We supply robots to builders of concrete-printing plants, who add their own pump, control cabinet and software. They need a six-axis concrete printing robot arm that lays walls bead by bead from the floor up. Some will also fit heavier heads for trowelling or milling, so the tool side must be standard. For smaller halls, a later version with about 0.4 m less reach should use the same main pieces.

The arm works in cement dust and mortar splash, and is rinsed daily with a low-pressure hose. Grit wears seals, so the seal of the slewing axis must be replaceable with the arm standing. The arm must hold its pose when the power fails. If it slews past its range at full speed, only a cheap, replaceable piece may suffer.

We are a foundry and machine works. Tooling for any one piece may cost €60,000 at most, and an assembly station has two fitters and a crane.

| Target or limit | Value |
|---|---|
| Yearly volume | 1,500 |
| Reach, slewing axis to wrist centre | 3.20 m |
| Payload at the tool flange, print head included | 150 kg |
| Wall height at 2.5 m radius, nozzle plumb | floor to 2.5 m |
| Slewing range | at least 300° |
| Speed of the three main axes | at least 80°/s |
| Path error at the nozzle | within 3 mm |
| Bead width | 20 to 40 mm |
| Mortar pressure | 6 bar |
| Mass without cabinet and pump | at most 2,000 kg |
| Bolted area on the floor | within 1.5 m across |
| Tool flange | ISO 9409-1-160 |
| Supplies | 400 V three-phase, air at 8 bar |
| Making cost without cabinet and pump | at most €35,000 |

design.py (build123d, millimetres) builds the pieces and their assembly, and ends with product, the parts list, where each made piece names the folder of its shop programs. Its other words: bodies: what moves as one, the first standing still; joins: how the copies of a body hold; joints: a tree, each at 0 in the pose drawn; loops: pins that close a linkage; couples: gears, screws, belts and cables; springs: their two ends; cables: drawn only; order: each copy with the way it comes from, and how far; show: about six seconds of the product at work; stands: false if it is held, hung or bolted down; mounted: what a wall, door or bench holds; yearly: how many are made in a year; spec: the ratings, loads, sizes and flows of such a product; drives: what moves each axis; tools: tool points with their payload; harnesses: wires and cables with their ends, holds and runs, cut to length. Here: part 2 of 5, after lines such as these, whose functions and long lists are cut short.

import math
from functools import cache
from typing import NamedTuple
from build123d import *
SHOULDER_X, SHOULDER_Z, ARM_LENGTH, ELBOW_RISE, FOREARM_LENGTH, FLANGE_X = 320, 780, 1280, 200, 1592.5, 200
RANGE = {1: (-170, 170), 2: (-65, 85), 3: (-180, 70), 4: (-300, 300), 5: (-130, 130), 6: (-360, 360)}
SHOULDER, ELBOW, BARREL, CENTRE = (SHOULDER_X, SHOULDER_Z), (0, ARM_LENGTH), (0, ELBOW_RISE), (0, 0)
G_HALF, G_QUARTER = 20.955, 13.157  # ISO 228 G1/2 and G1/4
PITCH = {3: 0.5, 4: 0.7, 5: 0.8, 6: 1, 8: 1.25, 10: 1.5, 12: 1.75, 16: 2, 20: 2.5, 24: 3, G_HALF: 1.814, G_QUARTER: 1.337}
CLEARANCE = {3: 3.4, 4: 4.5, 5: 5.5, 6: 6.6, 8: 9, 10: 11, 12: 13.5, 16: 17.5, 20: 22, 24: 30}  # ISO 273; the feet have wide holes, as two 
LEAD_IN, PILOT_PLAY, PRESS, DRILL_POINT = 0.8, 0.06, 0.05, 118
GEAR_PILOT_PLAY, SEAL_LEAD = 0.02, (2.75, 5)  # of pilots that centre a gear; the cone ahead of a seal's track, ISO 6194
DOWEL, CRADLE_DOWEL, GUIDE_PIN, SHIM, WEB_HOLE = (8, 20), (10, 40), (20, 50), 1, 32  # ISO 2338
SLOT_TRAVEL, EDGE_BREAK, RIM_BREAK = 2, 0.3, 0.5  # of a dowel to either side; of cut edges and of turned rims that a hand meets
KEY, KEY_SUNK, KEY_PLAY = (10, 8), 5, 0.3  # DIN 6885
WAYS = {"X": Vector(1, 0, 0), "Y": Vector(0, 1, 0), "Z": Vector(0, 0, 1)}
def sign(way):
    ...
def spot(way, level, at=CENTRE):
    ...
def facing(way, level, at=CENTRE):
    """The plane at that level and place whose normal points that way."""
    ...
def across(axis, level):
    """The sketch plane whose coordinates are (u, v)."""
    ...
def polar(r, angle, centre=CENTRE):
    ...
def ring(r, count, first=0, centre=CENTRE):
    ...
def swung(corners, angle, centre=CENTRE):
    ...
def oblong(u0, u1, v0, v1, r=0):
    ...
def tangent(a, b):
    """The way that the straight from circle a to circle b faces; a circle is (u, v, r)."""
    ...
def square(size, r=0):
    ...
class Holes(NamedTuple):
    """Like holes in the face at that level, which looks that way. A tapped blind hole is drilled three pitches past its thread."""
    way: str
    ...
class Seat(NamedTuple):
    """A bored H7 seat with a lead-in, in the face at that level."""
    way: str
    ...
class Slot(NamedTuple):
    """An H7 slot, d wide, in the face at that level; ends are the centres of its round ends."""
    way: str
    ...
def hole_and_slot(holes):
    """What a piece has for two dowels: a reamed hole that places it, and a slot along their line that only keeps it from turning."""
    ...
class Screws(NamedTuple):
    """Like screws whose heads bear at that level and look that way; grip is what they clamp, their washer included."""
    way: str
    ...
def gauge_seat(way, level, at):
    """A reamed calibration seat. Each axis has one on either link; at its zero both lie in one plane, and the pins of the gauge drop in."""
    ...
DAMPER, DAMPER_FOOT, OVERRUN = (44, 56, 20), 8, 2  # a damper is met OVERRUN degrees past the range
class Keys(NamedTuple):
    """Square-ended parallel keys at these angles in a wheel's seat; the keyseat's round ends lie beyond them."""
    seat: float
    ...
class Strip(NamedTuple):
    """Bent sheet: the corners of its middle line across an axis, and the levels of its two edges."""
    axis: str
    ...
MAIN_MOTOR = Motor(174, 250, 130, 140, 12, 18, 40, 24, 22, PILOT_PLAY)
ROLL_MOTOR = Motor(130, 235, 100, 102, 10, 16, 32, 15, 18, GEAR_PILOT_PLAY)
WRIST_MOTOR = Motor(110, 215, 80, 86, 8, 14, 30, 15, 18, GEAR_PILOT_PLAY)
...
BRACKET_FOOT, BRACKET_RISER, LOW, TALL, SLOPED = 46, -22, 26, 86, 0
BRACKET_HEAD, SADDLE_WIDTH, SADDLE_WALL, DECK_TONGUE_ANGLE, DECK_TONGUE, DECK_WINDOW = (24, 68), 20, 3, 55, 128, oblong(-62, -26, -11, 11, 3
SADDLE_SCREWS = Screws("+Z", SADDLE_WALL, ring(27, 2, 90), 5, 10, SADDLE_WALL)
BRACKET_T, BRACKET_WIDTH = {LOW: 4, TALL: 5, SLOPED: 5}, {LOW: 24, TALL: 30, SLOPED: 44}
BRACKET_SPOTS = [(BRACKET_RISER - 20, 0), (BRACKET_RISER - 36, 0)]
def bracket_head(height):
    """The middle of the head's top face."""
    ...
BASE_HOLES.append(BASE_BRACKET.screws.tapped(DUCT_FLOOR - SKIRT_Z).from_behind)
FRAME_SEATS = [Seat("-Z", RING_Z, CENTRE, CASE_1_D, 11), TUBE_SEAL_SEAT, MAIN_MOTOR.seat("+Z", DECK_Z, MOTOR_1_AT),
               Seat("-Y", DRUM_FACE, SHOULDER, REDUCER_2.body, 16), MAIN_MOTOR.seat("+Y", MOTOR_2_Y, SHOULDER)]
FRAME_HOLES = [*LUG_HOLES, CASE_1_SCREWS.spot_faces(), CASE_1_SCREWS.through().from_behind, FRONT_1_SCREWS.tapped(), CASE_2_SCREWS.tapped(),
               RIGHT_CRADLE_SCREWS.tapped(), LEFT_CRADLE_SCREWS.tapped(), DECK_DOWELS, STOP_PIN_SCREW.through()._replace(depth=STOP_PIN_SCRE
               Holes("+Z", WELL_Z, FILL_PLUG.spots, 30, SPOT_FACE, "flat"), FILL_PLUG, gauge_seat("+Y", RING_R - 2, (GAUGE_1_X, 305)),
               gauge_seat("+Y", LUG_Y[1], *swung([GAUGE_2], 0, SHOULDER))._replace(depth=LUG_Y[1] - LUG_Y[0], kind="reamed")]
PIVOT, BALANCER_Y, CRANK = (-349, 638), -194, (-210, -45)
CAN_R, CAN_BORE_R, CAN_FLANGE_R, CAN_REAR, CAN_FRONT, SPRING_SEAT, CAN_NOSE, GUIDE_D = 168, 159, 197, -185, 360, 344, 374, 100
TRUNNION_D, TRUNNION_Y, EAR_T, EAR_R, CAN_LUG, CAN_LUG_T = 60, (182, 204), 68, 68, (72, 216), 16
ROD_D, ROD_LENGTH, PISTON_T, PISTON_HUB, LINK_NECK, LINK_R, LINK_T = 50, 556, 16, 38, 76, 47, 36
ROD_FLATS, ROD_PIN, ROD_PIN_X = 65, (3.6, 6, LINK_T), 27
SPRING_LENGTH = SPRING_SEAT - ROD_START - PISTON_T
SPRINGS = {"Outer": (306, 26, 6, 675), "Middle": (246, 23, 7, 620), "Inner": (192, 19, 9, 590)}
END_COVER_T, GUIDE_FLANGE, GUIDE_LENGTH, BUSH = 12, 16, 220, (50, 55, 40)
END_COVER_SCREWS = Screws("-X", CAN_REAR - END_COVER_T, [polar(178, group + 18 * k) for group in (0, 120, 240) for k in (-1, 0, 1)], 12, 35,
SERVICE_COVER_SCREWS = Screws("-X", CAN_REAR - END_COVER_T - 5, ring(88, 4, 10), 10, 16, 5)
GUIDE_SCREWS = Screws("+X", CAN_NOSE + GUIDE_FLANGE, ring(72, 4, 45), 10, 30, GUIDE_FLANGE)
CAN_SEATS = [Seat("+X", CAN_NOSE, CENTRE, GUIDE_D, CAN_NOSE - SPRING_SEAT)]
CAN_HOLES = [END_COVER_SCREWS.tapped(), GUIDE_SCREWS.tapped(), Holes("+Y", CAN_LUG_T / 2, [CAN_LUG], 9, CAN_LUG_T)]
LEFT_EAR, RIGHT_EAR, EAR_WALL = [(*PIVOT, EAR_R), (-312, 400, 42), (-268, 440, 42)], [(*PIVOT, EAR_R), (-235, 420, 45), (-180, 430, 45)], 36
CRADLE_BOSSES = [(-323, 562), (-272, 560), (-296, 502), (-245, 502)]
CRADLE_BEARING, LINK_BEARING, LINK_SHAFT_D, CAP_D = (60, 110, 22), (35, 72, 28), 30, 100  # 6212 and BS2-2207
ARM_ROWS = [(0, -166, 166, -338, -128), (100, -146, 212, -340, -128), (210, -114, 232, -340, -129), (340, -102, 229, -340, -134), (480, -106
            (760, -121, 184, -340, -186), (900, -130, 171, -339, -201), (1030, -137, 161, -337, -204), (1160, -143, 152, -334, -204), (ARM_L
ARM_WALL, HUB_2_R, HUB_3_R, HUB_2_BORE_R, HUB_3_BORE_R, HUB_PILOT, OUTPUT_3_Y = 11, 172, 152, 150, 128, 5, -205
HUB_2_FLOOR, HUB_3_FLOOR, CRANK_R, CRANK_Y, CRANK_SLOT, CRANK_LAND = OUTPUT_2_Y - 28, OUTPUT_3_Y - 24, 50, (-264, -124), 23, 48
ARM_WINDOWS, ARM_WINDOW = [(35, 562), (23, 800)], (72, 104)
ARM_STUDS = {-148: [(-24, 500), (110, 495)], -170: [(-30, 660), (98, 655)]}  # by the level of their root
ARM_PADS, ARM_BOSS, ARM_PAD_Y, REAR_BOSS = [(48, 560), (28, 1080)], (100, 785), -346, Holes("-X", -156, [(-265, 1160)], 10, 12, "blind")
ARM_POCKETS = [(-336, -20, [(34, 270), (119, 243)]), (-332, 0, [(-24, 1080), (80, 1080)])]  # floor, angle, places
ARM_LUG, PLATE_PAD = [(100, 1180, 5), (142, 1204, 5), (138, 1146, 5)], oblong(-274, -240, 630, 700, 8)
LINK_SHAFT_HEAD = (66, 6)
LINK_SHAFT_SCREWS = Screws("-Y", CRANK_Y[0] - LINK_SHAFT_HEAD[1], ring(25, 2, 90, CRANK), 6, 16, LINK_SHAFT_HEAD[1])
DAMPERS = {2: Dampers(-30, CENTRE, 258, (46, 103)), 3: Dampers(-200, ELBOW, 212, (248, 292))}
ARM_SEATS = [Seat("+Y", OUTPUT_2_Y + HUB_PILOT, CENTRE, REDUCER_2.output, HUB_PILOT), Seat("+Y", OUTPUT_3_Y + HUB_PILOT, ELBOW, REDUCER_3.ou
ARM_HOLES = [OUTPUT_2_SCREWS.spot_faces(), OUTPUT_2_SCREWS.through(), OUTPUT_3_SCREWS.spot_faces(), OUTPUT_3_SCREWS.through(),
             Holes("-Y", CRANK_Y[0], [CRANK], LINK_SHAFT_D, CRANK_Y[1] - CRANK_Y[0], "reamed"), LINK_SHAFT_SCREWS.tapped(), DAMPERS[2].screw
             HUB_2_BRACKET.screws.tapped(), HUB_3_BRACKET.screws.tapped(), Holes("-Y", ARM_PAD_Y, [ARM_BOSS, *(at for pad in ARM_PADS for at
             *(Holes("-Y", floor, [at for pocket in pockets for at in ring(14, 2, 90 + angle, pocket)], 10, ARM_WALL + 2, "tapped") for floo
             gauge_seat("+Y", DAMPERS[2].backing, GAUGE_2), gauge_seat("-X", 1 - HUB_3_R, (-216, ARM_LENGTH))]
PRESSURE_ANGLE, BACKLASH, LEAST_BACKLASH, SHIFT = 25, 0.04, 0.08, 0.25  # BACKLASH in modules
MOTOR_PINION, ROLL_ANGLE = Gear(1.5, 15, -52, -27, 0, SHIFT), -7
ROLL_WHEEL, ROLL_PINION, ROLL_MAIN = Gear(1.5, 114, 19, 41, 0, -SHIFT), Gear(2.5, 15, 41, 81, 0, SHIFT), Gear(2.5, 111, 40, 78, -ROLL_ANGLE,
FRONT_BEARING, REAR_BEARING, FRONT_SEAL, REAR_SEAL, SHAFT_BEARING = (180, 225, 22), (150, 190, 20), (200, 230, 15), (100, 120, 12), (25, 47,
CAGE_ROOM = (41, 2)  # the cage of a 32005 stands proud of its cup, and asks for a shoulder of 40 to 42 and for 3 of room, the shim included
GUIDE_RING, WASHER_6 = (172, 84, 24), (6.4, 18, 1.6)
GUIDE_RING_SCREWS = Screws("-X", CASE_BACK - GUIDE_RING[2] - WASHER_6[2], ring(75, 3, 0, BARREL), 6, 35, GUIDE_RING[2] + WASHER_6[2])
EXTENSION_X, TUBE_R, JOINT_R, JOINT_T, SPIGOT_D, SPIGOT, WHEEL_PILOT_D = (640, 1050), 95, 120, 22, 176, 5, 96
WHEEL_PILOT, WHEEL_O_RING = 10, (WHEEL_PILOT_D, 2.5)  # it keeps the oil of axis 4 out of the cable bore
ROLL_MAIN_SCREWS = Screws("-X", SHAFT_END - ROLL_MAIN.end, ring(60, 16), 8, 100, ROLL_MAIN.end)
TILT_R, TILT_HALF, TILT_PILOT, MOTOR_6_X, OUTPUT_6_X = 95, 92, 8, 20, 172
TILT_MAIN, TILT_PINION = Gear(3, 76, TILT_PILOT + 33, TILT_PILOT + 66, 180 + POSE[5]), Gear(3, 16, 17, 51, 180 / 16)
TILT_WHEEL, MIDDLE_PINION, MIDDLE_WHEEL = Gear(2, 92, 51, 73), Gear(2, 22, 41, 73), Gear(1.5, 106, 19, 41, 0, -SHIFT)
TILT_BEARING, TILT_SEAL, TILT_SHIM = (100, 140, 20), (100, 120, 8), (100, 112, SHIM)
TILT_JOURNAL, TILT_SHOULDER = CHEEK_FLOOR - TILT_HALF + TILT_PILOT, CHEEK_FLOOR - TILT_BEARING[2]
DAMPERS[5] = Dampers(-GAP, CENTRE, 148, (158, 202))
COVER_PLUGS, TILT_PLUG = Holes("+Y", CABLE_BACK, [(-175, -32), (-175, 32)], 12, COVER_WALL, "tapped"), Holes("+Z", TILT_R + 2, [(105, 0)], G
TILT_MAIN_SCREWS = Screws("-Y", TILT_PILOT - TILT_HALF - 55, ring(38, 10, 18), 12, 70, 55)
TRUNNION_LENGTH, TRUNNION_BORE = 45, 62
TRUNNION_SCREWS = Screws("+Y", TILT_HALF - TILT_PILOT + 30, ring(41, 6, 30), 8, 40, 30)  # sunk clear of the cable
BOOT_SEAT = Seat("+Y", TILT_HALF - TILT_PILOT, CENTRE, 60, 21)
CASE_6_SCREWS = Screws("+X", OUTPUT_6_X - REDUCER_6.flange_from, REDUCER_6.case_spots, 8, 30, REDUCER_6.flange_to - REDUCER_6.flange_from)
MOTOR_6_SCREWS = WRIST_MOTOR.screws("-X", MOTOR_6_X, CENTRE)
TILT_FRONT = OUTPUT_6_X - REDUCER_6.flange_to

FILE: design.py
TILT_SEATS = [Seat("+X", TILT_FRONT, CENTRE, REDUCER_6.body, 12), WRIST_MOTOR.seat("-X", MOTOR_6_X, CENTRE), *(Seat(way, sign(way) * TILT_HALF, CENTRE, TILT_BEARING[0], TILT_PILOT) for way in ("+Y", "-Y")), BOOT_SEAT]
TILT_HOLES = [CASE_6_SCREWS.tapped(), MOTOR_6_SCREWS.tapped(), TILT_MAIN_SCREWS.tapped(), TRUNNION_SCREWS.tapped(), TILT_PLUG, gauge_seat("+Z", 70, (0, 76)), gauge_seat("+Z", TILT_R, (127, 0))]

# ---------------------------------------------------------------- tool: Z out of the flange, X up
DISC_D, DISC_RECESS, TOOL_CIRCLE = 200, (100, 19), ring(80, 12)  # ISO 9409-1-160-11-M12; the recess is clear for 9 above the screws' heads
DISC_SCREWS = Screws("+Z", -DISC_RECESS[1], REDUCER_6.output_spots, 10, 30, FLANGE_X - OUTPUT_6_X - DISC_RECESS[1])
DISC_DOWEL_HOLE, DISC_SLOT = hole_and_slot(Holes("+Z", DISC_SCREWS.level, REDUCER_6.dowel_spots, DISC_DOWEL[0], DISC_SCREWS.grip, "reamed"))
DISC_HOLES = [DISC_SCREWS.through(), DISC_DOWEL_HOLE, Holes("+Z", 0, TOOL_CIRCLE[1:], 12, 18, "tapped"), Holes("+Z", 0, TOOL_CIRCLE[:1], 12, 18, "reamed"), gauge_seat("+X", DISC_D / 2, (0, -9))]
TOOL_PLATE_T, TOOL_TUBE, LANCE_Z, CLAMP, CLAMP_GAP, VALVE_D, VALVE_LENGTH = 12, (70, 4), 230, (100, 110, 36), 1, 56, 130
END_PLATE_Z = LANCE_Z - CLAMP[2] - TOOL_PLATE_T
TOOL_SCREWS = Screws("+Z", TOOL_PLATE_T, TOOL_CIRCLE[1::2], 12, 30, TOOL_PLATE_T)
CLAMP_SCREWS = Screws("+Z", LANCE_Z + CLAMP[2], oblong(-36, 36, -44, 44), 8, 85, 2 * CLAMP[2])
LANCE_D, LANCE_WALL, LANCE_LENGTH, NIPPLE_D, NIPPLE_LENGTH, NIPPLE_THREAD, NIPPLE_SOCKET = 25, 2, 410, 42, 50, (33, 2, 18), 10
# Each nipple is tightened to its shoulder by its flats, at 120 N m, and squeezes a washer that fills the socket; the elbow is aimed on the tightened nipple before it is welded.
NIPPLE_FLATS, PIPE_GASKET, PIPE_GAP = (36, 8, 32), (22, 32, 4), 3.2  # across, from, to
ELBOW_LEGS, ELBOW_BEND, COUPLING = (15, 40), 40, (52, 80)
HOSE_D, HOLDER, HOSE_RING = 38, (94, 62, 80, 72, 0), (112, 88, 28, 66, -40)  # outside, bore, width, centre above and beside the stem's end


# ================================================================ features
def outline(corners):
    """A flat face through corners, each rounded by its radius."""
    points, edges, ends = [Vector(c[0], c[1]) for c in corners], [], []
    for k, corner in enumerate(corners):
        here, r = points[k], corner[2] if len(corner) > 2 else 0
        back, on = (points[k - 1] - here).normalized(), (points[(k + 1) % len(points)] - here).normalized()
        half = math.radians(back.get_angle(on)) / 2
        ends.append((here + back * (r / math.tan(half)), here + (back + on).normalized() * (r / math.sin(half) - r), here + on * (r / math.tan(half))) if r else (here,))
    for k, corner in enumerate(ends):
        edges += [Edge.make_three_point_arc(*corner)] if len(corner) > 1 else []
        following = ends[(k + 1) % len(ends)][0]
        edges += [Edge.make_line(corner[-1], following)] if (following - corner[-1]).length > 1e-6 else []
    return Face(Wire(edges))


def wrap(circles, inset=0):
    """The face inside a band laid anticlockwise round circles (u, v, r), drawn in by inset."""
    pairs = list(zip(circles, circles[1:] + circles[:1]))
    normals = [tangent(a, b) for a, b in pairs]
    edges = []
    for k, (a, b) in enumerate(pairs):
        sweep_angle = (normals[k] - normals[k - 1]) % 360
        edges.append(Edge.make_three_point_arc(*(polar(a[2] - inset, normals[k - 1] + sweep_angle * f, a) for f in (0, 0.5, 1))))
        edges.append(Edge.make_line(polar(a[2] - inset, normals[k], a), polar(b[2] - inset, normals[k], b)))
    return Face(Wire(edges))


def disc(d, at=CENTRE):
    return Face(Wire.make_circle(d / 2, Plane(origin=(*at[:2], 0))))


def sketched(shape):
    return shape if isinstance(shape, Face) else outline(shape)


def slab(axis, start, end, *shapes, edge=0, mode=Mode.ADD):
    """Extrudes shapes between two levels, with the rims rounded by edge."""
    solids = [Solid.extrude(across(axis, start) * sketched(shape), WAYS[axis] * (end - start)) for shape in shapes]
    if edge:
        solids = [solid.fillet(edge, [e for e in solid.edges() if abs((e @ 0 - e @ 1).dot(WAYS[axis])) < 1e-6]) for solid in solids]
    add(solids, mode=mode)


def lofted(axis, sections, ruled=True):
    return Solid.make_loft([(across(axis, level) * sketched(shape)).outer_wire() for level, shape in sections], ruled)


def blend(axis, *sections, ruled=True, mode=Mode.ADD):
    """Lofts through sections (level, shape)."""
    add(lofted(axis, sections, ruled), mode=mode)


def revolved(axis, profile, at=CENTRE):
    plane = facing(axis, 0, at)
    return Solid.revolve(Plane(plane.origin, plane.x_dir, -plane.y_dir) * outline(profile), 360, Axis(plane.origin, plane.z_dir))


def spun(axis, profile, *spots, mode=Mode.ADD):
    """Revolves a profile of (radius, level) about the axis through each place."""
    add([revolved(axis, profile, at) for at in spots or [CENTRE]], mode=mode)


def sector(profile, start, end, at=CENTRE, mode=Mode.ADD):
    """Revolves a profile of (radius, y) from one angle to the other."""
    plane = Plane(spot("Y", 0, at), spot("Y", 0, polar(1, start)), spot("Y", 0, polar(1, start + 90)))
    add(Solid.revolve(plane * outline(profile), end - start, Axis(plane.origin, -WAYS["Y"])), mode=mode)


def boss(d, root, top, draft=3):
    """The profile of a round cast boss with draft and a rounded rim."""
    return [(0, root), (d / 2 + abs(top - root) * math.tan(math.radians(draft)), root), (d / 2, top, min(2, abs(top - root) / 2)), (0, top)]


def sleeve(bore, outside, start, end):
    return [(bore / 2, start), (outside / 2, start), (outside / 2, end), (bore / 2, end)]


def lead_of(step):
    """The lead-in of a step, across and along."""
    return (step[3] or (0, 0)) if len(step) > 3 else (LEAD_IN, LEAD_IN)


def stepped(steps, inside=False):
    """A turned contour from steps (diameter, from, to), with a lead-in on every edge that stands out; a fourth value is a lead-in of its own, or 0 for square edges."""
    points, way = [], 1 if inside else -1
    for k, (d, start, end, *_) in enumerate(steps):
        deep, long = lead_of(steps[k])
        first, last = (d and deep and (not 0 <= n < len(steps) or (steps[n][0] - d) * way > 2 * deep) for n in (k - 1, k + 1))
        points += [(d / 2 + way * deep, start), (d / 2, start + long)] if first else [(d / 2, start)]
        points += [(d / 2, end - long), (d / 2 + way * deep, end)] if last else [(d / 2, end)]
    return points


class Turned(NamedTuple):
    """A round piece along Z: the steps of its outside and of its bore."""
    outside: list
    bore: list = []

    @property
    def profile(self):
        return stepped(self.outside) + stepped(self.bore or [(0, self.outside[0][1], self.outside[-1][2])], inside=True)[::-1]


def tap_drill(d):
    return {G_HALF: 19, G_QUARTER: 11.8, 8: 6.8, 12: 10.2}.get(d, d - PITCH[d])


def drill(groups):
    tools = []
    for holes in groups:
        if isinstance(holes, Slot):
            slab(holes.way[-1], holes.level, holes.level - sign(holes.way) * holes.depth, holes.outline(), mode=Mode.SUBTRACT)
            continue
        r, depth = holes.d / 2, holes.depth
        profile = [(0, 0), (r, 0), (r, depth), (0, depth)]
        if holes.kind == "blind":
            core, floor = tap_drill(holes.d) / 2, depth + 3 * PITCH[holes.d]
            profile[3:] = [(core, depth), (core, floor - core / math.tan(math.radians(DRILL_POINT / 2))), (0, floor)]
        elif holes.kind in ("dowel", "pointed"):
            profile[3] = (0, depth + r / math.tan(math.radians(DRILL_POINT / 2)))
        tools += [revolved(holes.way[-1], [(r, holes.level - sign(holes.way) * down) for r, down in profile], at) for at in holes.spots]
    if tools:
        add(tools, mode=Mode.SUBTRACT)


def bore(seats):
    add([revolved(way[-1], [(r, level - sign(way) * down) for r, down in [(0, 0), (d / 2 + LEAD_IN, 0), (d / 2, LEAD_IN), (d / 2, depth), (0, depth)]], at) for way, level, at, d, depth in seats], mode=Mode.SUBTRACT)


def relieve(seats):
    """Sinks the room for a taper roller bearing's cage into the floor of each seat."""
    drill([Holes(way, level - sign(way) * depth, [at], *CAGE_ROOM, "flat") for way, level, at, _, depth in seats])


def fold(strip):
    """Extrudes a bent strip; its inner bend radius is one thickness."""
    points, sides = [Vector(*p) for p in strip.line], {1: [], -1: []}
    runs = [(b - a).normalized() for a, b in zip(points, points[1:])]
    for k, point in enumerate(points):
        before, after = runs[max(k - 1, 0)], runs[min(k, len(runs) - 1)]
        mitre, turn = Vector(0, 0, 1).cross(before + after) / (1 + before.dot(after)), before.cross(after).Z
        for side, corners in sides.items():
            corner = point + mitre * (side * strip.t / 2)
            corners.append((corner.X, corner.Y, 0 if abs(turn) < 1e-6 else strip.t * (1 if turn * side > 0 else 2)))
    slab(strip.axis, strip.start, strip.end, sides[-1] + sides[1][::-1])


def cut_teeth(gear):
    """Involute teeth; a pinion's flank is two arcs, a wheel's one."""
    angle = math.radians(PRESSURE_ANGLE)
    base, root, thickness = gear.pitch_r * math.cos(angle), gear.root_r, gear.module * (math.pi / 2 + 2 * gear.shift * math.tan(angle)) - gear.thinning
    involute = lambda r: math.tan(a := math.acos(min(base / r, 1))) - a
    half = lambda r: math.degrees(thickness / (2 * gear.pitch_r) + involute(gear.pitch_r) - involute(r))
    low, top, pitch = max(base, root), gear.tip_r + 0.1, 360 / gear.teeth
    arcs, edges = [(0, 0.12, 0.3), (0.3, 0.62, 1)] if low > root else [(0, 0.5, 1)], []
    for middle in (gear.phase + k * pitch for k in range(gear.teeth)):
        for side in (-1, 1):
            edges += [Edge.make_three_point_arc(*(polar(r, middle + side * half(r)) for r in (low + (top - low) * share for share in arc))) for arc in arcs]
            edges += [Edge.make_line(polar(root, middle + side * half(root)), polar(low, middle + side * half(low)))] if low > root else []
        edges.append(Edge.make_line(polar(top, middle - half(top)), polar(top, middle + half(top))))
        edges.append(Edge.make_line(polar(root, middle + half(root)), polar(root, middle + pitch - half(root))))
    slab("Z", gear.start, gear.end, Face(Wire.make_circle(top + 1), [Wire(edges)]), mode=Mode.SUBTRACT)


def plate(shape, t, holes=(), windows=(), edge=0):
    """A flat piece on z = 0; holes are (diameter, places), and both edges of the outline are broken by edge."""
    with BuildPart() as part:
        with BuildSketch():
            add(sketched(shape))
            for d, spots in holes:
                with Locations(*(at[:2] for at in spots)):
                    Circle(d / 2, mode=Mode.SUBTRACT)
            for window in windows:
                add(sketched(window), mode=Mode.SUBTRACT)
        extrude(amount=t, dir=(0, 0, 1))
        if edge:
            chamfer([rim for face in part.faces().filter_by(Plane.XY) for rim in face.outer_wire().edges()], edge)
    return part.part


def passing(screws, origin=CENTRE):
    return CLEARANCE[screws.d], [(at[0] - origin[0], at[1] - origin[1]) for at in screws.spots]


def centred(size, r=0):
    return oblong(-size[0] / 2, size[0] / 2, -size[1] / 2, size[1] / 2, r)


def turned(shape, holes=(), gear=None, keys=None):
    with BuildPart() as part:
        with BuildSketch(Plane.XZ):
            Polygon(*shape.profile, align=None)
        revolve(axis=Axis.Z)
        drill(holes)
        if gear:
            cut_teeth(gear)
        for angle in keys.angles if keys else ():
            if shape.bore:
                slab("Z", gear.start, gear.end, swung(oblong(0, keys.roof, -KEY[0] / 2, KEY[0] / 2), angle), mode=Mode.SUBTRACT)
            else:
                with BuildSketch(Plane.YZ.rotated((0, 0, angle)).offset(keys.floor)):
                    with Locations((0, keys.start + keys.length / 2)):
                        SlotCenterToCenter(keys.length, KEY[0], rotation=90)
                extrude(amount=KEY[1], mode=Mode.SUBTRACT)
    return part.part


# ---------------------------------------------------------------- turned pieces: (diameter, from, to)
JOURNAL, ABUTMENT, WHEEL_SEAT, TILT_SEAT, PISTON_SEAT, SHRINK = SHAFT_BEARING[0] + 0.01, 32, 32, 38, 54, 0.07  # journals k5; the wheels are shrunk on
ROLL_KEYS, TILT_KEYS = Keys(WHEEL_SEAT, 23, 12, (0,)), Keys(TILT_SEAT, 57, 16, (0, 180))
PROTECTION_TUBE = Turned([(TUBE_D - 2 * PILOT_PLAY, FLOOR_Z[0], TUBE_FLANGE_Z), (TUBE_O_RING[0], TUBE_FLANGE_Z, CARRIER_1_Z), (TUBE_D + 1, CARRIER_1_Z, TUBE_TRACK[0]), (TUBE_D, *TUBE_TRACK, SEAL_LEAD)],
                         [(TUBE_BORE, FLOOR_Z[0], TUBE_TRACK[1])])
STOP_PIN = Turned([(STOP_PIN_D, STOP_PIN_Z[0], STOP_PIN_SEAT.level, (3, 20)), (STOP_PIN_SEAT.d - 2 * PILOT_PLAY, STOP_PIN_SEAT.level, STOP_PIN_Z[1], (3, 4))])
STOP_PIN_HOLES = [STOP_PIN_SCREW._replace(level=STOP_PIN_SCREW.level - STOP_PIN_AT[0]).tapped()]
ROD = Turned([(78, -14, 0), (PISTON_SEAT + PRESS, 0, PISTON_HUB), (ROD_D - PILOT_PLAY, PISTON_HUB, ROD_LENGTH), (19.5, ROD_LENGTH, ROD_LENGTH + 6), (24, ROD_LENGTH + 6, ROD_LENGTH + 36)])
PISTON = Turned([(308, 0, PISTON_T), (148, PISTON_T, PISTON_HUB)], [(PISTON_SEAT, 0, PISTON_HUB)])
GUIDE = Turned([(76, GUIDE_FLANGE - GUIDE_LENGTH, -32), (GUIDE_D - PILOT_PLAY, -32, 0), (176, 0, GUIDE_FLANGE)],
               [(BUSH[1], GUIDE_FLANGE - GUIDE_LENGTH, GUIDE_FLANGE - GUIDE_LENGTH + BUSH[2]), (52, GUIDE_FLANGE - GUIDE_LENGTH + BUSH[2], GUIDE_FLANGE - BUSH[2], 0), (BUSH[1], GUIDE_FLANGE - BUSH[2], GUIDE_FLANGE)])
SERVICE_COVER = Turned([(208, 0, 5), (146, 5, 10), (84, 10, 14)])
SERVICE_COVER_HOLES = [Holes("+Z", 5, [(u, -v) for u, v in SERVICE_COVER_SCREWS.spots], CLEARANCE[10], 5)]
LINK_SHAFT = Turned([(LINK_SHAFT_D - 0.02, CRANK_Y[0] - CRANK_Y[1] + 2, 0), (LINK_SHAFT_HEAD[0], 0, LINK_SHAFT_HEAD[1])])
LINK_SHAFT_HOLES = [Holes("+Z", LINK_SHAFT_HEAD[1], passing(LINK_SHAFT_SCREWS, CRANK)[1], CLEARANCE[6], LINK_SHAFT_HEAD[1])]
LINK_SPACER = Turned([(LINK_BEARING[0] + 0.03, 0.5, LINK_BEARING[2] / 2), (44, LINK_BEARING[2] / 2, CRANK_SLOT - 0.15)], [(LINK_SHAFT_D + 0.05, 0.5, CRANK_SLOT - 0.15)])  # pressed into the bearing
PINION_BLANK = Turned([(2 * MOTOR_PINION.tip_r, MOTOR_PINION.start, MOTOR_PINION.end, 0), (19, MOTOR_PINION.end, -19), (23, -19, -ROLL_MOTOR.nose),
                       (ROLL_MOTOR.shank + 0.03, -ROLL_MOTOR.nose, SHANK_DEPTH - 2 - ROLL_MOTOR.nose)])
ROLL_SHAFT = Turned([(JOURNAL, 0, 15), (WHEEL_SEAT + SHRINK, 15, ROLL_PINION.start), (2 * ROLL_PINION.tip_r, *ROLL_PINION[2:4], 0), (ABUTMENT, ROLL_PINION.end, 83), (JOURNAL, 83, 98)])
MIDDLE_SHAFT = Turned([(JOURNAL, 0, 15), (WHEEL_SEAT + SHRINK, 15, MIDDLE_PINION.start), (2 * MIDDLE_PINION.tip_r, *MIDDLE_PINION[2:4], 0), (ABUTMENT, MIDDLE_PINION.end, 75), (JOURNAL, 75, 90)])
TILT_SHAFT = Turned([(JOURNAL, 0, 15), (ABUTMENT, 15, TILT_PINION.start), (2 * TILT_PINION.tip_r, *TILT_PINION[2:4], 0), (TILT_SEAT + SHRINK, *TILT_WHEEL[2:4]), (ABUTMENT, TILT_WHEEL.end, 75), (JOURNAL, 75, 90)])
ROLL_WHEEL_BLANK, MIDDLE_WHEEL_BLANK, TILT_WHEEL_BLANK = (Turned([(2 * gear.tip_r, *gear[2:4], 0)], [(seat, *gear[2:4])]) for gear, seat in ((ROLL_WHEEL, WHEEL_SEAT), (MIDDLE_WHEEL, WHEEL_SEAT), (TILT_WHEEL, TILT_SEAT)))
ROLL_MAIN_BLANK = Turned([(WHEEL_PILOT_D - GEAR_PILOT_PLAY, -WHEEL_PILOT, 0), (162, 0, 12), (139, 12, ROLL_MAIN.start), (2 * ROLL_MAIN.tip_r, *ROLL_MAIN[2:4], 0), (REAR_SEAL[0], ROLL_MAIN.end, 103, SEAL_LEAD)], [(GUIDE_RING[1], -WHEEL_PILOT, 103)])
ROLL_WHEEL_HOLES, MIDDLE_WHEEL_HOLES, TILT_WHEEL_HOLES, ROLL_MAIN_WEB = ([Holes("+Z", gear.end, ring(r, count), WEB_HOLE, gear.end - gear.start)] for gear, r, count in ((ROLL_WHEEL, 50, 6), (MIDDLE_WHEEL, 48, 6), (TILT_WHEEL, 60, 9), (ROLL_MAIN, 106, 14)))
ROLL_MAIN_HOLES = [Holes("+Z", ROLL_MAIN.end, ROLL_MAIN_SCREWS.spots, CLEARANCE[8], ROLL_MAIN.end), *ROLL_MAIN_WEB]
TILT_MAIN_BLANK = Turned([(TILT_BEARING[0], 0, TILT_JOURNAL, SEAL_LEAD), (TILT_SHIM[1], TILT_JOURNAL, TILT_MAIN.start), (2 * TILT_MAIN.tip_r, *TILT_MAIN[2:4], 0)], [(52, 0, TILT_MAIN_SCREWS.grip), (196, TILT_MAIN_SCREWS.grip, TILT_MAIN.end)])
TILT_MAIN_HOLES = [Holes("+Z", TILT_MAIN_SCREWS.grip, TILT_MAIN_SCREWS.spots, CLEARANCE[12], TILT_MAIN_SCREWS.grip), Holes("+Z", TILT_MAIN_SCREWS.grip, ring(78, 12), WEB_HOLE, TILT_MAIN_SCREWS.grip - TILT_MAIN.start)]
TRUNNION = Turned([(TILT_BEARING[0], 0, TILT_JOURNAL + SHIM, SEAL_LEAD), (TILT_SHIM[1], TILT_JOURNAL + SHIM, TRUNNION_LENGTH)], [(TRUNNION_BORE, 0, TRUNNION_LENGTH)])
TRUNNION_HOLES = [Holes("+Z", TRUNNION_LENGTH, TRUNNION_SCREWS.spots, 14, TRUNNION_LENGTH - TRUNNION_SCREWS.grip, "flat"), Holes("+Z", TRUNNION_SCREWS.grip, TRUNNION_SCREWS.spots, CLEARANCE[8], TRUNNION_SCREWS.grip)]
DISC_BACK = OUTPUT_6_X - FLANGE_X

TURNING_DISC = Turned([(140, DISC_BACK - 4, -18), (DISC_D, -18, 0)], [(REDUCER_6.output, DISC_BACK - 4, DISC_BACK), (56, DISC_BACK, -DISC_RECESS[1]), (DISC_RECESS[0], -DISC_RECESS[1], 0)])
CABLE_GUIDE = Turned([(GUIDE_RING[0], 0, GUIDE_RING[2])], [(GUIDE_RING[1] + 6, 0, 8), (GUIDE_RING[1] + 30, 8, GUIDE_RING[2])])
CABLE_GUIDE_HOLES = [Holes("+Z", GUIDE_RING[2], passing(GUIDE_RING_SCREWS, BARREL)[1], CLEARANCE[6], GUIDE_RING[2])]
NIPPLE = Turned([(NIPPLE_THREAD[0], -NIPPLE_THREAD[2], -4), (30, -4, 0), (NIPPLE_D, 0, NIPPLE_LENGTH - 12), (32, NIPPLE_LENGTH - 12, NIPPLE_LENGTH)],
                [(LANCE_D - 2 * LANCE_WALL, -NIPPLE_THREAD[2], NIPPLE_LENGTH - NIPPLE_SOCKET, 0), (LANCE_D + 0.2, NIPPLE_LENGTH - NIPPLE_SOCKET, NIPPLE_LENGTH)])


# ================================================================ pedestal
def make_floor_flange(edge=EDGE_BREAK):
    return plate(disc(FLOOR_FLANGE_D), PLATE, [(FLOOR_BORE, [CENTRE]), (CLEARANCE[20], ANCHORS)], edge=edge)


def make_pedestal_shell():
    """Rolled plate, its seam on +X."""
    with BuildPart() as part:
        spun("Z", sleeve(PEDESTAL_D - 2 * PEDESTAL_WALL, PEDESTAL_D, 0, SHELL_HEIGHT))
        chamfer(part.faces().sort_by(Axis.Z)[-1].outer_wire().edges(), EDGE_BREAK)
        slab("Z", 0, SHELL_HEIGHT, [CENTRE, polar(PEDESTAL_D, -SEAM_GAP), polar(PEDESTAL_D, 0)], mode=Mode.SUBTRACT)
        middle = (PEDESTAL_D - PEDESTAL_WALL) / 2
        # the hand hole is round in the flat, its wall is square to the plate, and both its rims are broken
        sections = [(middle + side * (PEDESTAL_WALL / 2 - EDGE_BREAK + flare), HAND_HOLE_D / 2 + flare) for side, flare in ((-1, 2), (-1, 0), (1, 0), (1, 2))]
        rims = [[Vector(*polar(r, HAND_HOLE_ANGLE - SEAM_ANGLE + math.degrees(u / middle)), z) for u, z in ring(hole_r, 24, 0, (0, HAND_HOLE_Z))] for r, hole_r in sections]
        add(Solid.make_loft([Wire([Edge.make_spline(rim, periodic=True)]) for rim in rims], True), mode=Mode.SUBTRACT)
    return part.part


def make_top_ring(edge=EDGE_BREAK):
    return plate(disc(TOP_RING_D), PLATE, [(TOP_BORE, [CENTRE]), (28, BASE_SCREWS.spots + ring(FOOT_R, 4, DIAGONALS[0]))], edge=edge)


def make_pedestal_pad():
    """All four are faced, tapped and reamed in one setting after welding."""
    return plate(PAD_OUTLINE, PAD_T, [(BASE_SCREWS.d, FOOT_BOLTS), (GUIDE_PIN[0], [(FOOT_R, 0)]), (PAD_HOLES.d, PAD_HOLES.spots)])


# ================================================================ base
def make_base(holes=BASE_HOLES):
    with BuildPart() as part:
        spun("Z", BASE_SKIN)
        rib = lofted("Z", [(146, oblong(290, 340, -16, 16, 4)), (RIB_TOP, oblong(262, 322, -12, 12, 4))])
        add([rib.rotate(Axis.Z, angle) for angle in RIB_ANGLES])
        slab("X", DUCT_X, -258, oblong(-DUCT_HALF, DUCT_HALF, SKIRT_Z, RIB_TOP, 10))
        slab("Z", RIB_TOP - 6, RIB_TOP + 7, oblong(-380, -325, -125, -55, 8), edge=2)
        blend("Z", (190, oblong(-335, -238, -32, 32, 8)), (NECK_TOP, oblong(-325, -240, -29, 29, 8)))
        spun("Z", BASE_ROOM, mode=Mode.SUBTRACT)
        slab("Y", 176, DRAIN[0].level, disc(34, *DRAIN_PLUG.spots))
        slab("Y", NECK_DRAIN.level, -232, disc(24, *NECK_DRAIN.spots))
        slab("Y", -SKIRT_R - 5, -SKIRT_R + 20, oblong(-4, 4, 0, SKIRT_Z + 14, 3), mode=Mode.SUBTRACT)
        # feet, each between two gussets, on a pad, with a flat wall behind its screws
        slab("Z", *FOOT_Z, *(swung(FOOT_OUTLINE, angle - 45) for angle in DIAGONALS))
        gussets = [lofted("Z", [(z, [(u, side * v) for u, v in corners]) for z, corners in
                                ((FOOT_Z[1] - 2, [(328, 100), (392, 100), (386, 128), (330, 142)]), (SHOULDER_LINE + 2, [(328, 100), (345, 100), (338, 128), (326, 140)]))]) for side in (-1, 1)]
        add([gusset.rotate(Axis.Z, angle) for angle in DIAGONALS for gusset in gussets])
        slab("Z", BOTTOM_Z, SHOULDER_LINE, *(swung([(326, -122), (341, -118), (341, 118), (326, 122)], angle) for angle in DIAGONALS))
        slab("Z", BOTTOM_Z, 143, *(swung([(326, -122), (341, -76), (341, 76), (326, 122), (326, 16, 6), (296, 12, 8), (296, -12, 8), (326, -16, 6)], angle) for angle in DIAGONALS))
        slab("Z", FOOT_Z[1], 151, *(swung(oblong(340, 420, -104, 104, 18), angle) for angle in DIAGONALS), mode=Mode.SUBTRACT)
        slab("Z", 0, FOOT_Z[0] + 2, *(swung(oblong(362, 432, -88, 88, 34), angle) for angle in DIAGONALS))
        # cable duct to the connector box, and the block that the stop pin meets
        slab("X", DUCT_X, DUCT_X + 32, oblong(-134, 134, DUCT_FLOOR, 182, 20), mode=Mode.SUBTRACT)
        slab("X", DUCT_X + 32, -270, oblong(-156, 156, DUCT_FLOOR, DUCT_ROOF, 12), mode=Mode.SUBTRACT)
        slab("Z", 0, 124, disc(656) & outline(oblong(-400, -200, -130, 130)), mode=Mode.SUBTRACT)
        slab("Z", 0, BOTTOM_Z, disc(BOTTOM_D + 8), mode=Mode.SUBTRACT)
        slab("Z", NECK_TOP - 8, 272, oblong(*STOP_BLOCK_X, -28, 28, 8), edge=3)
        bore(BASE_SEATS)
        drill(holes)
    return part.part


def make_bottom_plate():
    return plate(disc(BOTTOM_D), SHEET, [passing(BOTTOM_SCREWS)])


def make_connector_box():
    with BuildPart() as part:
        fold(BOX)
        slab("X", DUCT_X - 5, DUCT_X, oblong(-130, 130, 34, 178, 20), mode=Mode.SUBTRACT)
        slab("Z", BOX_Z[0], BOX_Z[0] + BOX_T, oblong(BOX_X, BOX_X + 2 * BOX_T, -BOX_Y - BOX_T, BOX_Y + BOX_T), mode=Mode.SUBTRACT)  # clears the panel's bend
        drill([BOX_SCREWS.through(), PANEL_SCREWS.clinched(BOX_T)])
    return part.part


def make_connector_panel(edge=EDGE_BREAK):
    with BuildPart() as part:
        fold(PANEL)
        slab("Z", BOX_Z[0] - BOX_T, BOX_Z[0], *([(DUCT_X - BOX_CORNER[0] + 1, side * PANEL.end), (DUCT_X, side * PANEL.end), (DUCT_X, side * (PANEL.end - BOX_CORNER[1]))] for side in (-1, 1)), mode=Mode.SUBTRACT)
        if edge:
            cut_faces = [face for face in part.faces().filter_by(GeomType.PLANE) if 2 * face.area < BOX_T * face.outer_wire().length]
            chamfer([rim for face in cut_faces for rim in face.edges() if abs(rim.length - BOX_T) > 1e-3], edge)
        slab("X", PANEL_X, BOX_X, *(swung(centred((150, 120), 12), 0, at) for at in BLANKS), swung(centred((35, 82), 3), 0, POWER_SOCKET), disc(20.4, SIGNAL_SOCKET), disc(14.4, AIR_INLET), mode=Mode.SUBTRACT)
        drill([PANEL_SCREWS.through(), EARTH_SCREW.through(), SOCKET_SCREWS.through(), BLANK_SCREWS.clinched(BOX_T), LID_EDGE_SCREWS.clinched(BOX_T)])
    return part.part


def make_blanking_plate():
    return plate(centred(BLANK_SIZE, 14), BOX_T, [(CLEARANCE[4], passing(BLANK_SCREWS, BLANKS[0])[1][:4])])


def make_box_lid(edge=EDGE_BREAK):
    return plate(LID_OUTLINE, BOX_T, [passing(LID_SCREWS), passing(LID_EDGE_SCREWS)], edge=edge)


def make_sync_plate():
    return plate(SYNC_OUTLINE, SHEET, [passing(SYNC_SCREWS)])


def make_protection_tube():
    return turned(PROTECTION_TUBE)


ROOF_Z = (WELL_Z + 3, SEAL_COLLAR_Z + ROOF_GAP, TUBE_TRACK[1] - SEAL_LEAD[1])  # its hem, its underside and its top


def make_protection_ring():
    grip, skirt, (hem, under, top) = TUBE_D / 2 - RUBBER_SQUEEZE, SEAL_COLLAR_D / 2 + ROOF_GAP, ROOF_Z
    with BuildPart() as part:
        spun("Z", [(grip, under + LEAD_IN), (grip + LEAD_IN, under), (skirt, under, 1), (skirt, hem), (skirt + ROOF_WALL, hem), (skirt + ROOF_WALL, under + 3, 4), (grip + 5, under + 6, 2), (grip + 5, top), (grip, top)])
    return part.part


# ================================================================ frame
PINION_ROOM = sleeve(0, 54, RING_Z + 6, DECK_Z)


def tower_section(z, rear, front, left, wall=0, right=DRUM_FACE + 4):
    return z, [(rear + wall, right, 12), (front - 1.3 * wall, right, 12), (front - 1.3 * wall, left - wall, 110 - wall), (rear + wall, left - wall, 70 - wall)]


def make_frame(holes=FRAME_HOLES):
    front, rear = DAMPERS[2].angles[0] - RANGE[2][1] - OVERRUN, DAMPERS[2].angles[1] - RANGE[2][0] + OVERRUN
    with BuildPart() as cave:
        blend("Z", *(tower_section(*row, TOWER_WALL, -70) for row in TOWER), ruled=False)
        slab("Z", WELL_Z, CAVE_TOP, [(0, -100), (600, -100), (600, 200), (290, 200), (290, CAVE_Y, 10), (0, CAVE_Y)], mode=Mode.INTERSECT)
        slab("Y", -100, 200, disc(2 * DRUM_R - 8, SHOULDER), disc(56, polar(DRUM_R + 8, front, SHOULDER)), mode=Mode.SUBTRACT)
    with BuildPart() as recess:
        slab("Y", RECESS_FLOOR, RECESS_Y + 5, RECESS_ROOM)
        slab("Y", 80, 108, [(0, 300), (100, 300), (100, 586), (300, 586), (300, 700), (0, 700)], mode=Mode.SUBTRACT)
        slab("Y", 80, 165, disc(2 * DRUM_R - 20, SHOULDER), mode=Mode.SUBTRACT)
    with BuildPart() as part:
        # ring over the reducer, the deck that flares from it, and the strut up to the drum
        spun("Z", [(0, RING_Z), (RING_R, RING_Z), (RING_R - 1, 326, 6), (RING_R - 16, WELL_Z, 6), (0, WELL_Z)])
        blend("Z", (RING_Z + 6, DECK_ROOT), (DECK_Z - 35, DECK_OUTLINE), (DECK_Z, DECK_OUTLINE))
        blend("Z", (DECK_Z - 6, [(130, -230, 10), (160, -272, 10), (252, -194, 60), (332, -79, 20), (332, -30, 5), (260, -30, 5)]),
              (440, [(262, -150, 10), (280, -178, 10), (312, -160, 30), (368, -80, 20), (368, -30, 5), (330, -30, 5)]),
              (625, [(462, -62, 4), (470, -76, 4), (484, -76, 4), (500, -62, 4), (500, -30, 5), (462, -30, 5)]))
        spun("Z", [(0, WELL_Z), (238, WELL_Z), (246, DECK_Z + 2), (290, 440), (0, 440)], mode=Mode.SUBTRACT)
        slab("Z", WELL_Z - 8, DECK_Z, swung(square(MAIN_MOTOR.size + 8, 22), MOTOR_1_TURN, MOTOR_1_AT))
        # tower, drum and board recess
        blend("Z", *(tower_section(*row) for row in TOWER), ruled=False)
        spun("Y", [(0, DRUM_FACE), (DRUM_R, DRUM_FACE), (DRUM_R, 62, 40), (184, 128, 20), (176, 152, 8), (0, 152)], SHOULDER)
        slab("Y", 95, RECESS_Y, RECESS_OUTLINE)
        slab("Y", RECESS_Y - 26, RECESS_Y - 4, GUSSET_OUTLINE)
        slab("Z", WELL_Z - 12, WELL_Z, [(-104, 200), (110, 200), (110, RECESS_Y - 4), (-104, RECESS_Y - 4)])
        spun("Y", boss(32, RECESS_Y - 10, RECESS_Y), *FRAME_BOSSES.spots)
        spun("Y", boss(36, RING_R - 20, RING_R + 6), *FRAME_PLUGS[0].spots)
        slab("Z", 618, 638, [(240, 100), (470, 60), (440, 140, 20), (240, RECESS_Y - 6)], edge=4)
        blend("Z", (415, [(280, 140), (312, 130), (302, RECESS_Y - 22), (280, RECESS_Y - 10)]), (622, [(420, 90), (446, 80), (440, 136), (420, 146)]))
        # lugs: lifting, hose holder, and the two stops of axis 2
        slab("Y", *LUG_Y, [(250, 960), (385, 960), (362, 1036, 12), (272, 1036, 12)], [(122, 800), (180, 925), (42, 910, 14), (42, 868, 14)], edge=3)
        slab("Y", DRUM_FACE + 6, 10, swung([(200, 0), (280, 0, 8), (272, 50, 12), (185, 130)], rear, SHOULDER), edge=3)
        slab("Y", DRUM_FACE - 18, 10, swung([(205, 6), (240, -112), (276, -30, 12), (280, 6, 5)], front, SHOULDER), edge=3)
        sector(oblong(DRUM_R + 6, 310, -100, -5, 4), front, 0, SHOULDER, mode=Mode.SUBTRACT)
        slab("Z", WELL_Z - 5, DECK_Z, [(-412, -5), (-404, 0), (-412, 5)], mode=Mode.SUBTRACT)
        add(cave.part, mode=Mode.SUBTRACT)
        slab("X", 55, 110, oblong(-70, 66, WELL_Z, 530, 0)[:2] + [(66, 530, 40), (-70, 530)], mode=Mode.SUBTRACT)
        add(recess.part, mode=Mode.SUBTRACT)
        slab("Y", -100, DRUM_FACE, disc(2 * DRUM_R + 8, SHOULDER), mode=Mode.SUBTRACT)
        slab("Z", RING_Z, DECK_Z - DECK_T, *DECK_POCKETS, mode=Mode.SUBTRACT)
        slab("Y", 60, 100, disc(RECESS_ENTRY_D, RECESS_ENTRY_AT), mode=Mode.SUBTRACT)
        # room for the stop pin to bend either way, its boss on a shelf that ties it to the tower, and the seal's collar
        slab("X", RING_R + 1, 350, [(side * y, z, r) for side in (-1, 1) for y, z, r in ((108, RING_Z, 0), (50, STOP_BOSS_Z[0], 8))[::side]], mode=Mode.SUBTRACT)
        slab("Z", WELL_Z, WELL_Z + 18, oblong(232, 312, -78, 52, 12))
        spun("Z", boss(STOP_BOSS_D, *STOP_BOSS_Z, draft=0), STOP_PIN_AT)
        spun("X", boss(24, STOP_PIN_SCREW.level - 12, STOP_PIN_SCREW.level), *STOP_PIN_SCREW.spots)
        spun("Z", boss(SEAL_COLLAR_D, WELL_Z - 1, SEAL_COLLAR_Z))
        # rooms of the two reducers and their pinions
        spun("Y", [(0, DRUM_FACE + 16), (176, DRUM_FACE + 16), (176, -16, 3), (198, -6, 8), (197, 52, 25), (172, MOTOR_2_Y - MOTOR_WALL, 12), (32, MOTOR_2_Y - MOTOR_WALL),
                   (32, MOTOR_2_Y), (148, MOTOR_2_Y), (156, 153), (156, RECESS_Y), (0, RECESS_Y)], SHOULDER, mode=Mode.SUBTRACT)
        spun("Y", boss(28, MOTOR_2_Y - 15, MOTOR_2_Y - 32), *MOTOR_2_SCREWS.spots)
        spun("Z", [(0, RING_Z), (GEAR_ROOM_R, RING_Z), (GEAR_ROOM_R, GEAR_ROOM_Z, 4), (72, GEAR_ROOM_Z), (72, WELL_Z), (0, WELL_Z)], mode=Mode.SUBTRACT)
        spun("Z", PINION_ROOM, MOTOR_1_AT, mode=Mode.SUBTRACT)
        bore([*FRAME_SEATS, STOP_PIN_SEAT])
        drill(holes)
    return part.part


def make_stop_pin():
    return turned(STOP_PIN, STOP_PIN_HOLES)


BUTTONS = [(0, BUTTON_PITCH * (2.5 - k)) for k in range(6)]


def make_board_cover(edge=EDGE_BREAK):
    return plate(RECESS_OUTLINE, BOARD_COVER_T, [passing(BOARD_COVER_SCREWS), (4.2, BOARD_POSTS), (4, BATTERY_SCREWS.spots + GUARD_SCREWS.spots), (14, swung(BUTTONS, 0, BRAKE_BOARD_AT)), (SPARE_PORT.d, SPARE_PORT.spots)],
                 [swung(centred(BATTERY_WINDOW, 4), 0, BATTERY_AT)], edge)


def make_board_gasket():
    return plate(RECESS_OUTLINE, FOAM_SHEET, [passing(BOARD_COVER_SCREWS)], [RECESS_ROOM])


def make_battery_lid():
    return plate(centred(BATTERY_LID, 6), BOX_T, [passing(BATTERY_SCREWS, BATTERY_AT)])


def make_button_guard():
    return plate(centred(GUARD, 14), GUARD_T, [passing(GUARD_SCREWS, BRAKE_BOARD_AT)], [centred(FINGER_SLOT, 9)])


def make_button_membrane():
    return plate(centred(GUARD, 14), GASKET_SHEET, [passing(GUARD_SCREWS, BRAKE_BOARD_AT)])


def make_battery_gasket():
    return plate(centred(BATTERY_LID, 6), FOAM_SHEET, [passing(BATTERY_SCREWS, BATTERY_AT)], [centred(BATTERY_WINDOW, 4)])


def make_brake_board():
    return plate(centred(BRAKE_BOARD), BOARD_T, [(3.2, BRAKE_BOARD_HOLES)])


def make_serial_board():
    return plate(centred(SERIAL_BOARD), BOARD_T, [(3.2, SERIAL_BOARD_HOLES)])


def bracket_strip(height):
    t, half, reach = BRACKET_T[height], BRACKET_WIDTH[height] / 2, BRACKET_HEAD[0] / 2
    rest = [polar(DECK_TONGUE + reach, DECK_TONGUE_ANGLE, (BRACKET_RISER, t / 2))] if height == SLOPED else [(BRACKET_RISER, height - t / 2), (reach, height - t / 2)]
    return Strip("Y", [(BRACKET_RISER - BRACKET_FOOT, t / 2), (BRACKET_RISER, t / 2), *rest], -half, half, t)


def make_bracket(height):
    t = BRACKET_T[height]
    with BuildPart() as part:
        fold(bracket_strip(height))
        drill([Holes("-Z", 0, BRACKET_SPOTS, CLEARANCE[6], t)])
        with Locations(bracket_head(height)):
            slab("Z", -t, 0, centred(BRACKET_HEAD, 4))
            drill([SADDLE_SCREWS.tapped(t)])
            if height == SLOPED:
                slab("Z", -t, 0, DECK_WINDOW, mode=Mode.SUBTRACT)
    return part.part


# ================================================================ balancer
def cradle_faces(side):
    return BALANCER_Y + side * TRUNNION_Y[0], BALANCER_Y + side * (TRUNNION_Y[0] + EAR_T)


def cradle_seats(side):
    inner, outer = cradle_faces(side)
    return [Seat("-Y" if side > 0 else "+Y", inner, PIVOT, *CRADLE_BEARING[1:]), Seat("+Y" if side > 0 else "-Y", outer, PIVOT, CAP_D, 10)]


def ear_pocket(circles):
    return (wrap(circles, 14) & outline(oblong(-500, 0, DECK_Z + CRADLE_FOOT + 4, PIVOT[1]))) - disc(2 * EAR_R + 4, PIVOT)


EAR_HOLES = {side: Holes("+Z", PIVOT[1] + EAR_R, [(PIVOT[0], cradle_faces(side)[0] + side * 40)], 8, 10, "blind") for side in (1, -1)}
LEFT_CRADLE_HOLES = [LEFT_CRADLE_SCREWS.spot_faces(), LEFT_CRADLE_SCREWS.through(), LEFT_SLOT, LEFT_DOWEL, EAR_HOLES[1]]
RIGHT_CRADLE_HOLES = [RIGHT_CRADLE_SCREWS.spot_faces(), RIGHT_CRADLE_SCREWS.through(), RIGHT_SLOT, RIGHT_DOWEL, EAR_HOLES[-1], Holes("-Y", cradle_faces(-1)[1] - 10, CRADLE_BOSSES, 12, 18, "blind")]


def make_left_cradle(holes=LEFT_CRADLE_HOLES):
    inner, outer = cradle_faces(1)
    with BuildPart() as part:
        slab("Y", inner, outer, wrap(LEFT_EAR), edge=8)
        slab("Y", inner, outer - EAR_WALL, ear_pocket(LEFT_EAR), mode=Mode.SUBTRACT)
        split(bisect_by=Plane.XY.offset(DECK_Z))
        slab("Z", DECK_Z, DECK_Z + CRADLE_FOOT, [(-404, inner + 2, 10), (-232, inner + 2, 10), (-232, 48, 10), (-288, 104, 14), (-404, 104, 18)])
        slab("Y", inner, outer, disc(CAP_D - 8, PIVOT), mode=Mode.SUBTRACT)
        bore(cradle_seats(1))
        drill(holes)
    return part.part


def make_right_cradle(holes=RIGHT_CRADLE_HOLES):
    inner, outer = cradle_faces(-1)
    with BuildPart() as part:
        slab("Y", outer, inner, wrap(RIGHT_EAR), edge=8)
        slab("Y", outer + 4, inner - 30, [(-230, 370), (-82, 370), (-82, 428, 12), (-215, 520)], edge=6)
        slab("Y", outer + EAR_WALL, inner, ear_pocket(RIGHT_EAR), mode=Mode.SUBTRACT)
        split(bisect_by=Plane.XY.offset(DECK_Z))
        slab("Z", DECK_Z, DECK_Z + CRADLE_FOOT, oblong(-286, -88, outer + 30, -322, 16))
        spun("Y", boss(30, outer + 4, outer - 10), *CRADLE_BOSSES)
        slab("Y", outer, inner, disc(CAP_D - 8, PIVOT), mode=Mode.SUBTRACT)
        bore(cradle_seats(-1))
        drill(holes)
    return part.part

def make_balancer_housing(holes=CAN_HOLES):
    with BuildPart() as part:
        spun("X", [(0, CAN_REAR), (CAN_FLANGE_R, CAN_REAR), (CAN_FLANGE_R, CAN_REAR + 42, 10), (CAN_R, CAN_REAR + 60, 14), (CAN_R, CAN_FRONT - 2, 26), (118, CAN_FRONT + 1, 6), (108, CAN_NOSE, 4), (0, CAN_NOSE)])
        for side in (-1, 1):
            spun("Y", [(r, side * y, *rest) for r, y, *rest in [(0, 140), (72, 140), (58, TRUNNION_Y[0] - 5, 5), (36, TRUNNION_Y[0] - 4), (36, TRUNNION_Y[0]), (TRUNNION_D / 2, TRUNNION_Y[0]),
                                                                  (TRUNNION_D / 2, TRUNNION_Y[1] - LEAD_IN), (TRUNNION_D / 2 - LEAD_IN, TRUNNION_Y[1]), (0, TRUNNION_Y[1])]])
        slab("Y", -CAN_LUG_T / 2, CAN_LUG_T / 2, swung([(-48, -56), (48, -56), (18, 18, 14), (-18, 18, 14)], 0, CAN_LUG))
        spun("X", [(0, CAN_REAR), (CAN_BORE_R, CAN_REAR), (CAN_BORE_R, SPRING_SEAT, 5), (0, SPRING_SEAT)], mode=Mode.SUBTRACT)
        bore(CAN_SEATS)
        drill(holes)
    return part.part


def make_end_cover(edge=EDGE_BREAK):
    rim = [(*polar(r, group + angle), 30) for group in (0, 120, 240) for r, angle in ((CAN_FLANGE_R + 3, -26), (CAN_FLANGE_R + 3, 0), (CAN_FLANGE_R + 3, 26), (CAN_FLANGE_R - 12, 60))]
    return plate(rim, END_COVER_T, [passing(END_COVER_SCREWS), (130, [CENTRE]), (SERVICE_COVER_SCREWS.d, SERVICE_COVER_SCREWS.spots)], edge=edge)


def make_service_cover():
    return turned(SERVICE_COVER, SERVICE_COVER_HOLES)


GUIDE_HOLES = [Holes("+Z", GUIDE_FLANGE, GUIDE_SCREWS.spots, CLEARANCE[10], GUIDE_FLANGE)]


def make_rod_guide():
    return turned(GUIDE, GUIDE_HOLES)


ROD_HOLES = [Holes("+X", ROD.outside[-1][0] / 2, [(0, ROD_LENGTH + ROD_PIN_X)], ROD_PIN[1], ROD.outside[-1][0])]


def make_rod():
    head, start, end = ROD.outside[0]
    with BuildPart() as part:
        add(turned(ROD, ROD_HOLES))
        slab("Z", start, end, *(swung(oblong(ROD_FLATS / 2, head, -head, head), angle) for angle in (0, 180)), mode=Mode.SUBTRACT)
    return part.part


def make_piston():
    return turned(PISTON)


def make_spring(which):
    outside, wire, *_ = SPRINGS[which]
    return plate(disc(outside), SPRING_LENGTH, [(outside - 2 * wire, [CENTRE])])


LINK_OUTLINE = [(0, 0, LINK_R), (8 - LINK_NECK, 16, 8), (8 - LINK_NECK, -16, 8)]
LINK_SEATS = [Seat("+Y", LINK_T / 2, CENTRE, LINK_BEARING[1] - PRESS, (LINK_T + LINK_BEARING[2]) / 2), Seat("-Y", -LINK_T / 2, CENTRE, LINK_BEARING[1] - 8, (LINK_T - LINK_BEARING[2]) / 2)]
LINK_HOLES = [Holes("+Y", LINK_T / 2, [(ROD_PIN_X - LINK_NECK, 0)], *ROD_PIN[1:]), Holes("-X", -LINK_NECK, [CENTRE], 24, LINK_NECK - 22, "tapped")]


def make_link_ear(holes=LINK_HOLES):
    with BuildPart() as part:
        slab("Y", -LINK_T / 2, LINK_T / 2, wrap(LINK_OUTLINE))
        bore(LINK_SEATS)
        drill(holes)
    return part.part


def make_link_shaft():
    return turned(LINK_SHAFT, LINK_SHAFT_HOLES)


def make_link_spacer():
    return turned(LINK_SPACER)


# ================================================================ lower arm
def arm_section(z, rear, front, right, left, wall=0):
    """Eight-sided: wide bevels toward the outer face, small ones toward the inner."""
    rear, front, right, left = rear + wall, front - wall, right + wall, left - wall
    wide, deep, r = front - rear, left - right, 22 - wall
    return z, [(rear + 0.25 * wide, right, r), (front - 0.25 * wide, right, r), (front, right + 0.33 * deep, r), (front, left - 0.3 * deep, r),
               (front - 0.17 * wide, left, r), (rear + 0.17 * wide, left, r), (rear, left - 0.3 * deep, r), (rear, right + 0.33 * deep, r)]


def make_lower_arm(holes=ARM_HOLES):
    low, high = DAMPERS[2], DAMPERS[3]
    with BuildPart() as room:
        blend("Z", *(arm_section(*row, ARM_WALL) for row in ARM_ROWS), ruled=False)
        sector([(235, -200), (320, -200), (288, low.level - 22, 8), (237, low.level - 22, 8)], low.angles[0] + 5, low.angles[1] - 5)
        slab("Y", -400, 0, disc(2 * HUB_2_R - 8), disc(2 * HUB_3_R - 14, ELBOW), mode=Mode.SUBTRACT)
        slab("Y", high.level - 23, 0, *(disc(28, at) for at in high.screws.spots), mode=Mode.SUBTRACT)
    with BuildPart() as part:
        blend("Z", *(arm_section(*row) for row in ARM_ROWS), ruled=False)
        spun("Y", [(0, OUTPUT_2_Y + HUB_PILOT), (HUB_2_R - 3, OUTPUT_2_Y + HUB_PILOT), (HUB_2_R, -230, 200), (HUB_2_R - 3, -336), (0, -336)])
        spun("Y", [(0, OUTPUT_3_Y + HUB_PILOT), (HUB_3_R - 2, OUTPUT_3_Y + HUB_PILOT), (HUB_3_R, -260, 200), (HUB_3_R - 3, -328), (0, -328)], ELBOW)
        # both hub rims fall away toward the arm's ends
        slab("X", -260, 260, [(-344, 150), (-262, -190), (-400, -190), (-400, 150)], [(-340, ARM_LENGTH - 150), (-400, ARM_LENGTH - 150), (-400, ARM_LENGTH + 170), (-258, ARM_LENGTH + 170)], mode=Mode.SUBTRACT)
        slab("Y", *CRANK_Y, wrap([(*CRANK, CRANK_R), (-90, -20, 95)]), edge=4)
        # the blocks that carry the dampers end short of their faces
        sector([(223, -195), (332, -195), (292, low.backing, 5), (226, low.backing, 5)], low.angles[0] + 2, low.angles[1] - 2)
        sector([(178, -210), (246, -210), (244, high.backing, 3), (180, high.backing, 3)], high.angles[0] + 2, high.angles[1] - 2, ELBOW)
        for dampers in (low, high):
            slab("Y", dampers.level, 0, *dampers.beds, mode=Mode.SUBTRACT)
        for face, spots in ARM_STUDS.items():
            spun("Y", [(0, face - 8), (25, face - 8), (14.5, face + 7, 10), (14, face + 26, 2), (0, face + 26)], *spots)
        slab("Y", ARM_PAD_Y, -332, *(swung(centred((68, 34), 16), 0, pad) for pad in ARM_PADS), edge=2)
        spun("Y", boss(32, -324, ARM_PAD_Y), ARM_BOSS)
        spun("X", boss(30, REAR_BOSS.level + 18, REAR_BOSS.level), *REAR_BOSS.spots)
        slab("Y", -320, -284, *([(side * x, z, r) for x, z, r in ARM_LUG] for side in (-1, 1)))
        slab("X", 184, 201, PLATE_PAD, edge=2)
        add(room.part, mode=Mode.SUBTRACT)
        # open hubs, the harness's ways out of them, and the core windows
        spun("Y", [(0, HUB_2_FLOOR), (HUB_2_BORE_R, HUB_2_FLOOR), (HUB_2_BORE_R + 5, -350), (0, -350)], mode=Mode.SUBTRACT)
        spun("Y", [(0, HUB_3_FLOOR), (HUB_3_BORE_R, HUB_3_FLOOR), (HUB_3_BORE_R + 4, -350), (0, -350)], ELBOW, mode=Mode.SUBTRACT)
        slab("Z", 100, 200, oblong(-25, 85, -312, -205, 25), mode=Mode.SUBTRACT)
        slab("Z", ARM_LENGTH - 170, ARM_LENGTH - 90, oblong(-48, 48, -312, -240, 20), mode=Mode.SUBTRACT)
        slab("Y", -230, -110, *(swung(centred(ARM_WINDOW, 35), 0, at) for at in ARM_WINDOWS), mode=Mode.SUBTRACT)
        for floor, angle, pockets in ARM_POCKETS:
            slab("Y", -345, floor, *(swung(centred((32, 62), 15), angle, at) for at in pockets), mode=Mode.SUBTRACT)
        slab("Y", -345, ARM_POCKETS[0][0], disc(34, (-2, 190)), mode=Mode.SUBTRACT)
        # the crank's slot; two milled lands, whose flanks lead the link in
        slab("Y", BALANCER_Y - CRANK_SLOT - 2, BALANCER_Y + CRANK_SLOT + 2, outline([(0, 0), (-300, 130), (-300, -260)]) - disc(2 * HUB_2_R - 16), mode=Mode.SUBTRACT)
        for side in (-1, 1):
            spun("Y", [(r, BALANCER_Y + side * (CRANK_SLOT + y)) for r, y in ((0, 3), (CRANK_LAND / 2 + 6, 3), (CRANK_LAND / 2, 0), (0, 0))], CRANK)
        bore(ARM_SEATS)
        drill(holes)
    return part.part
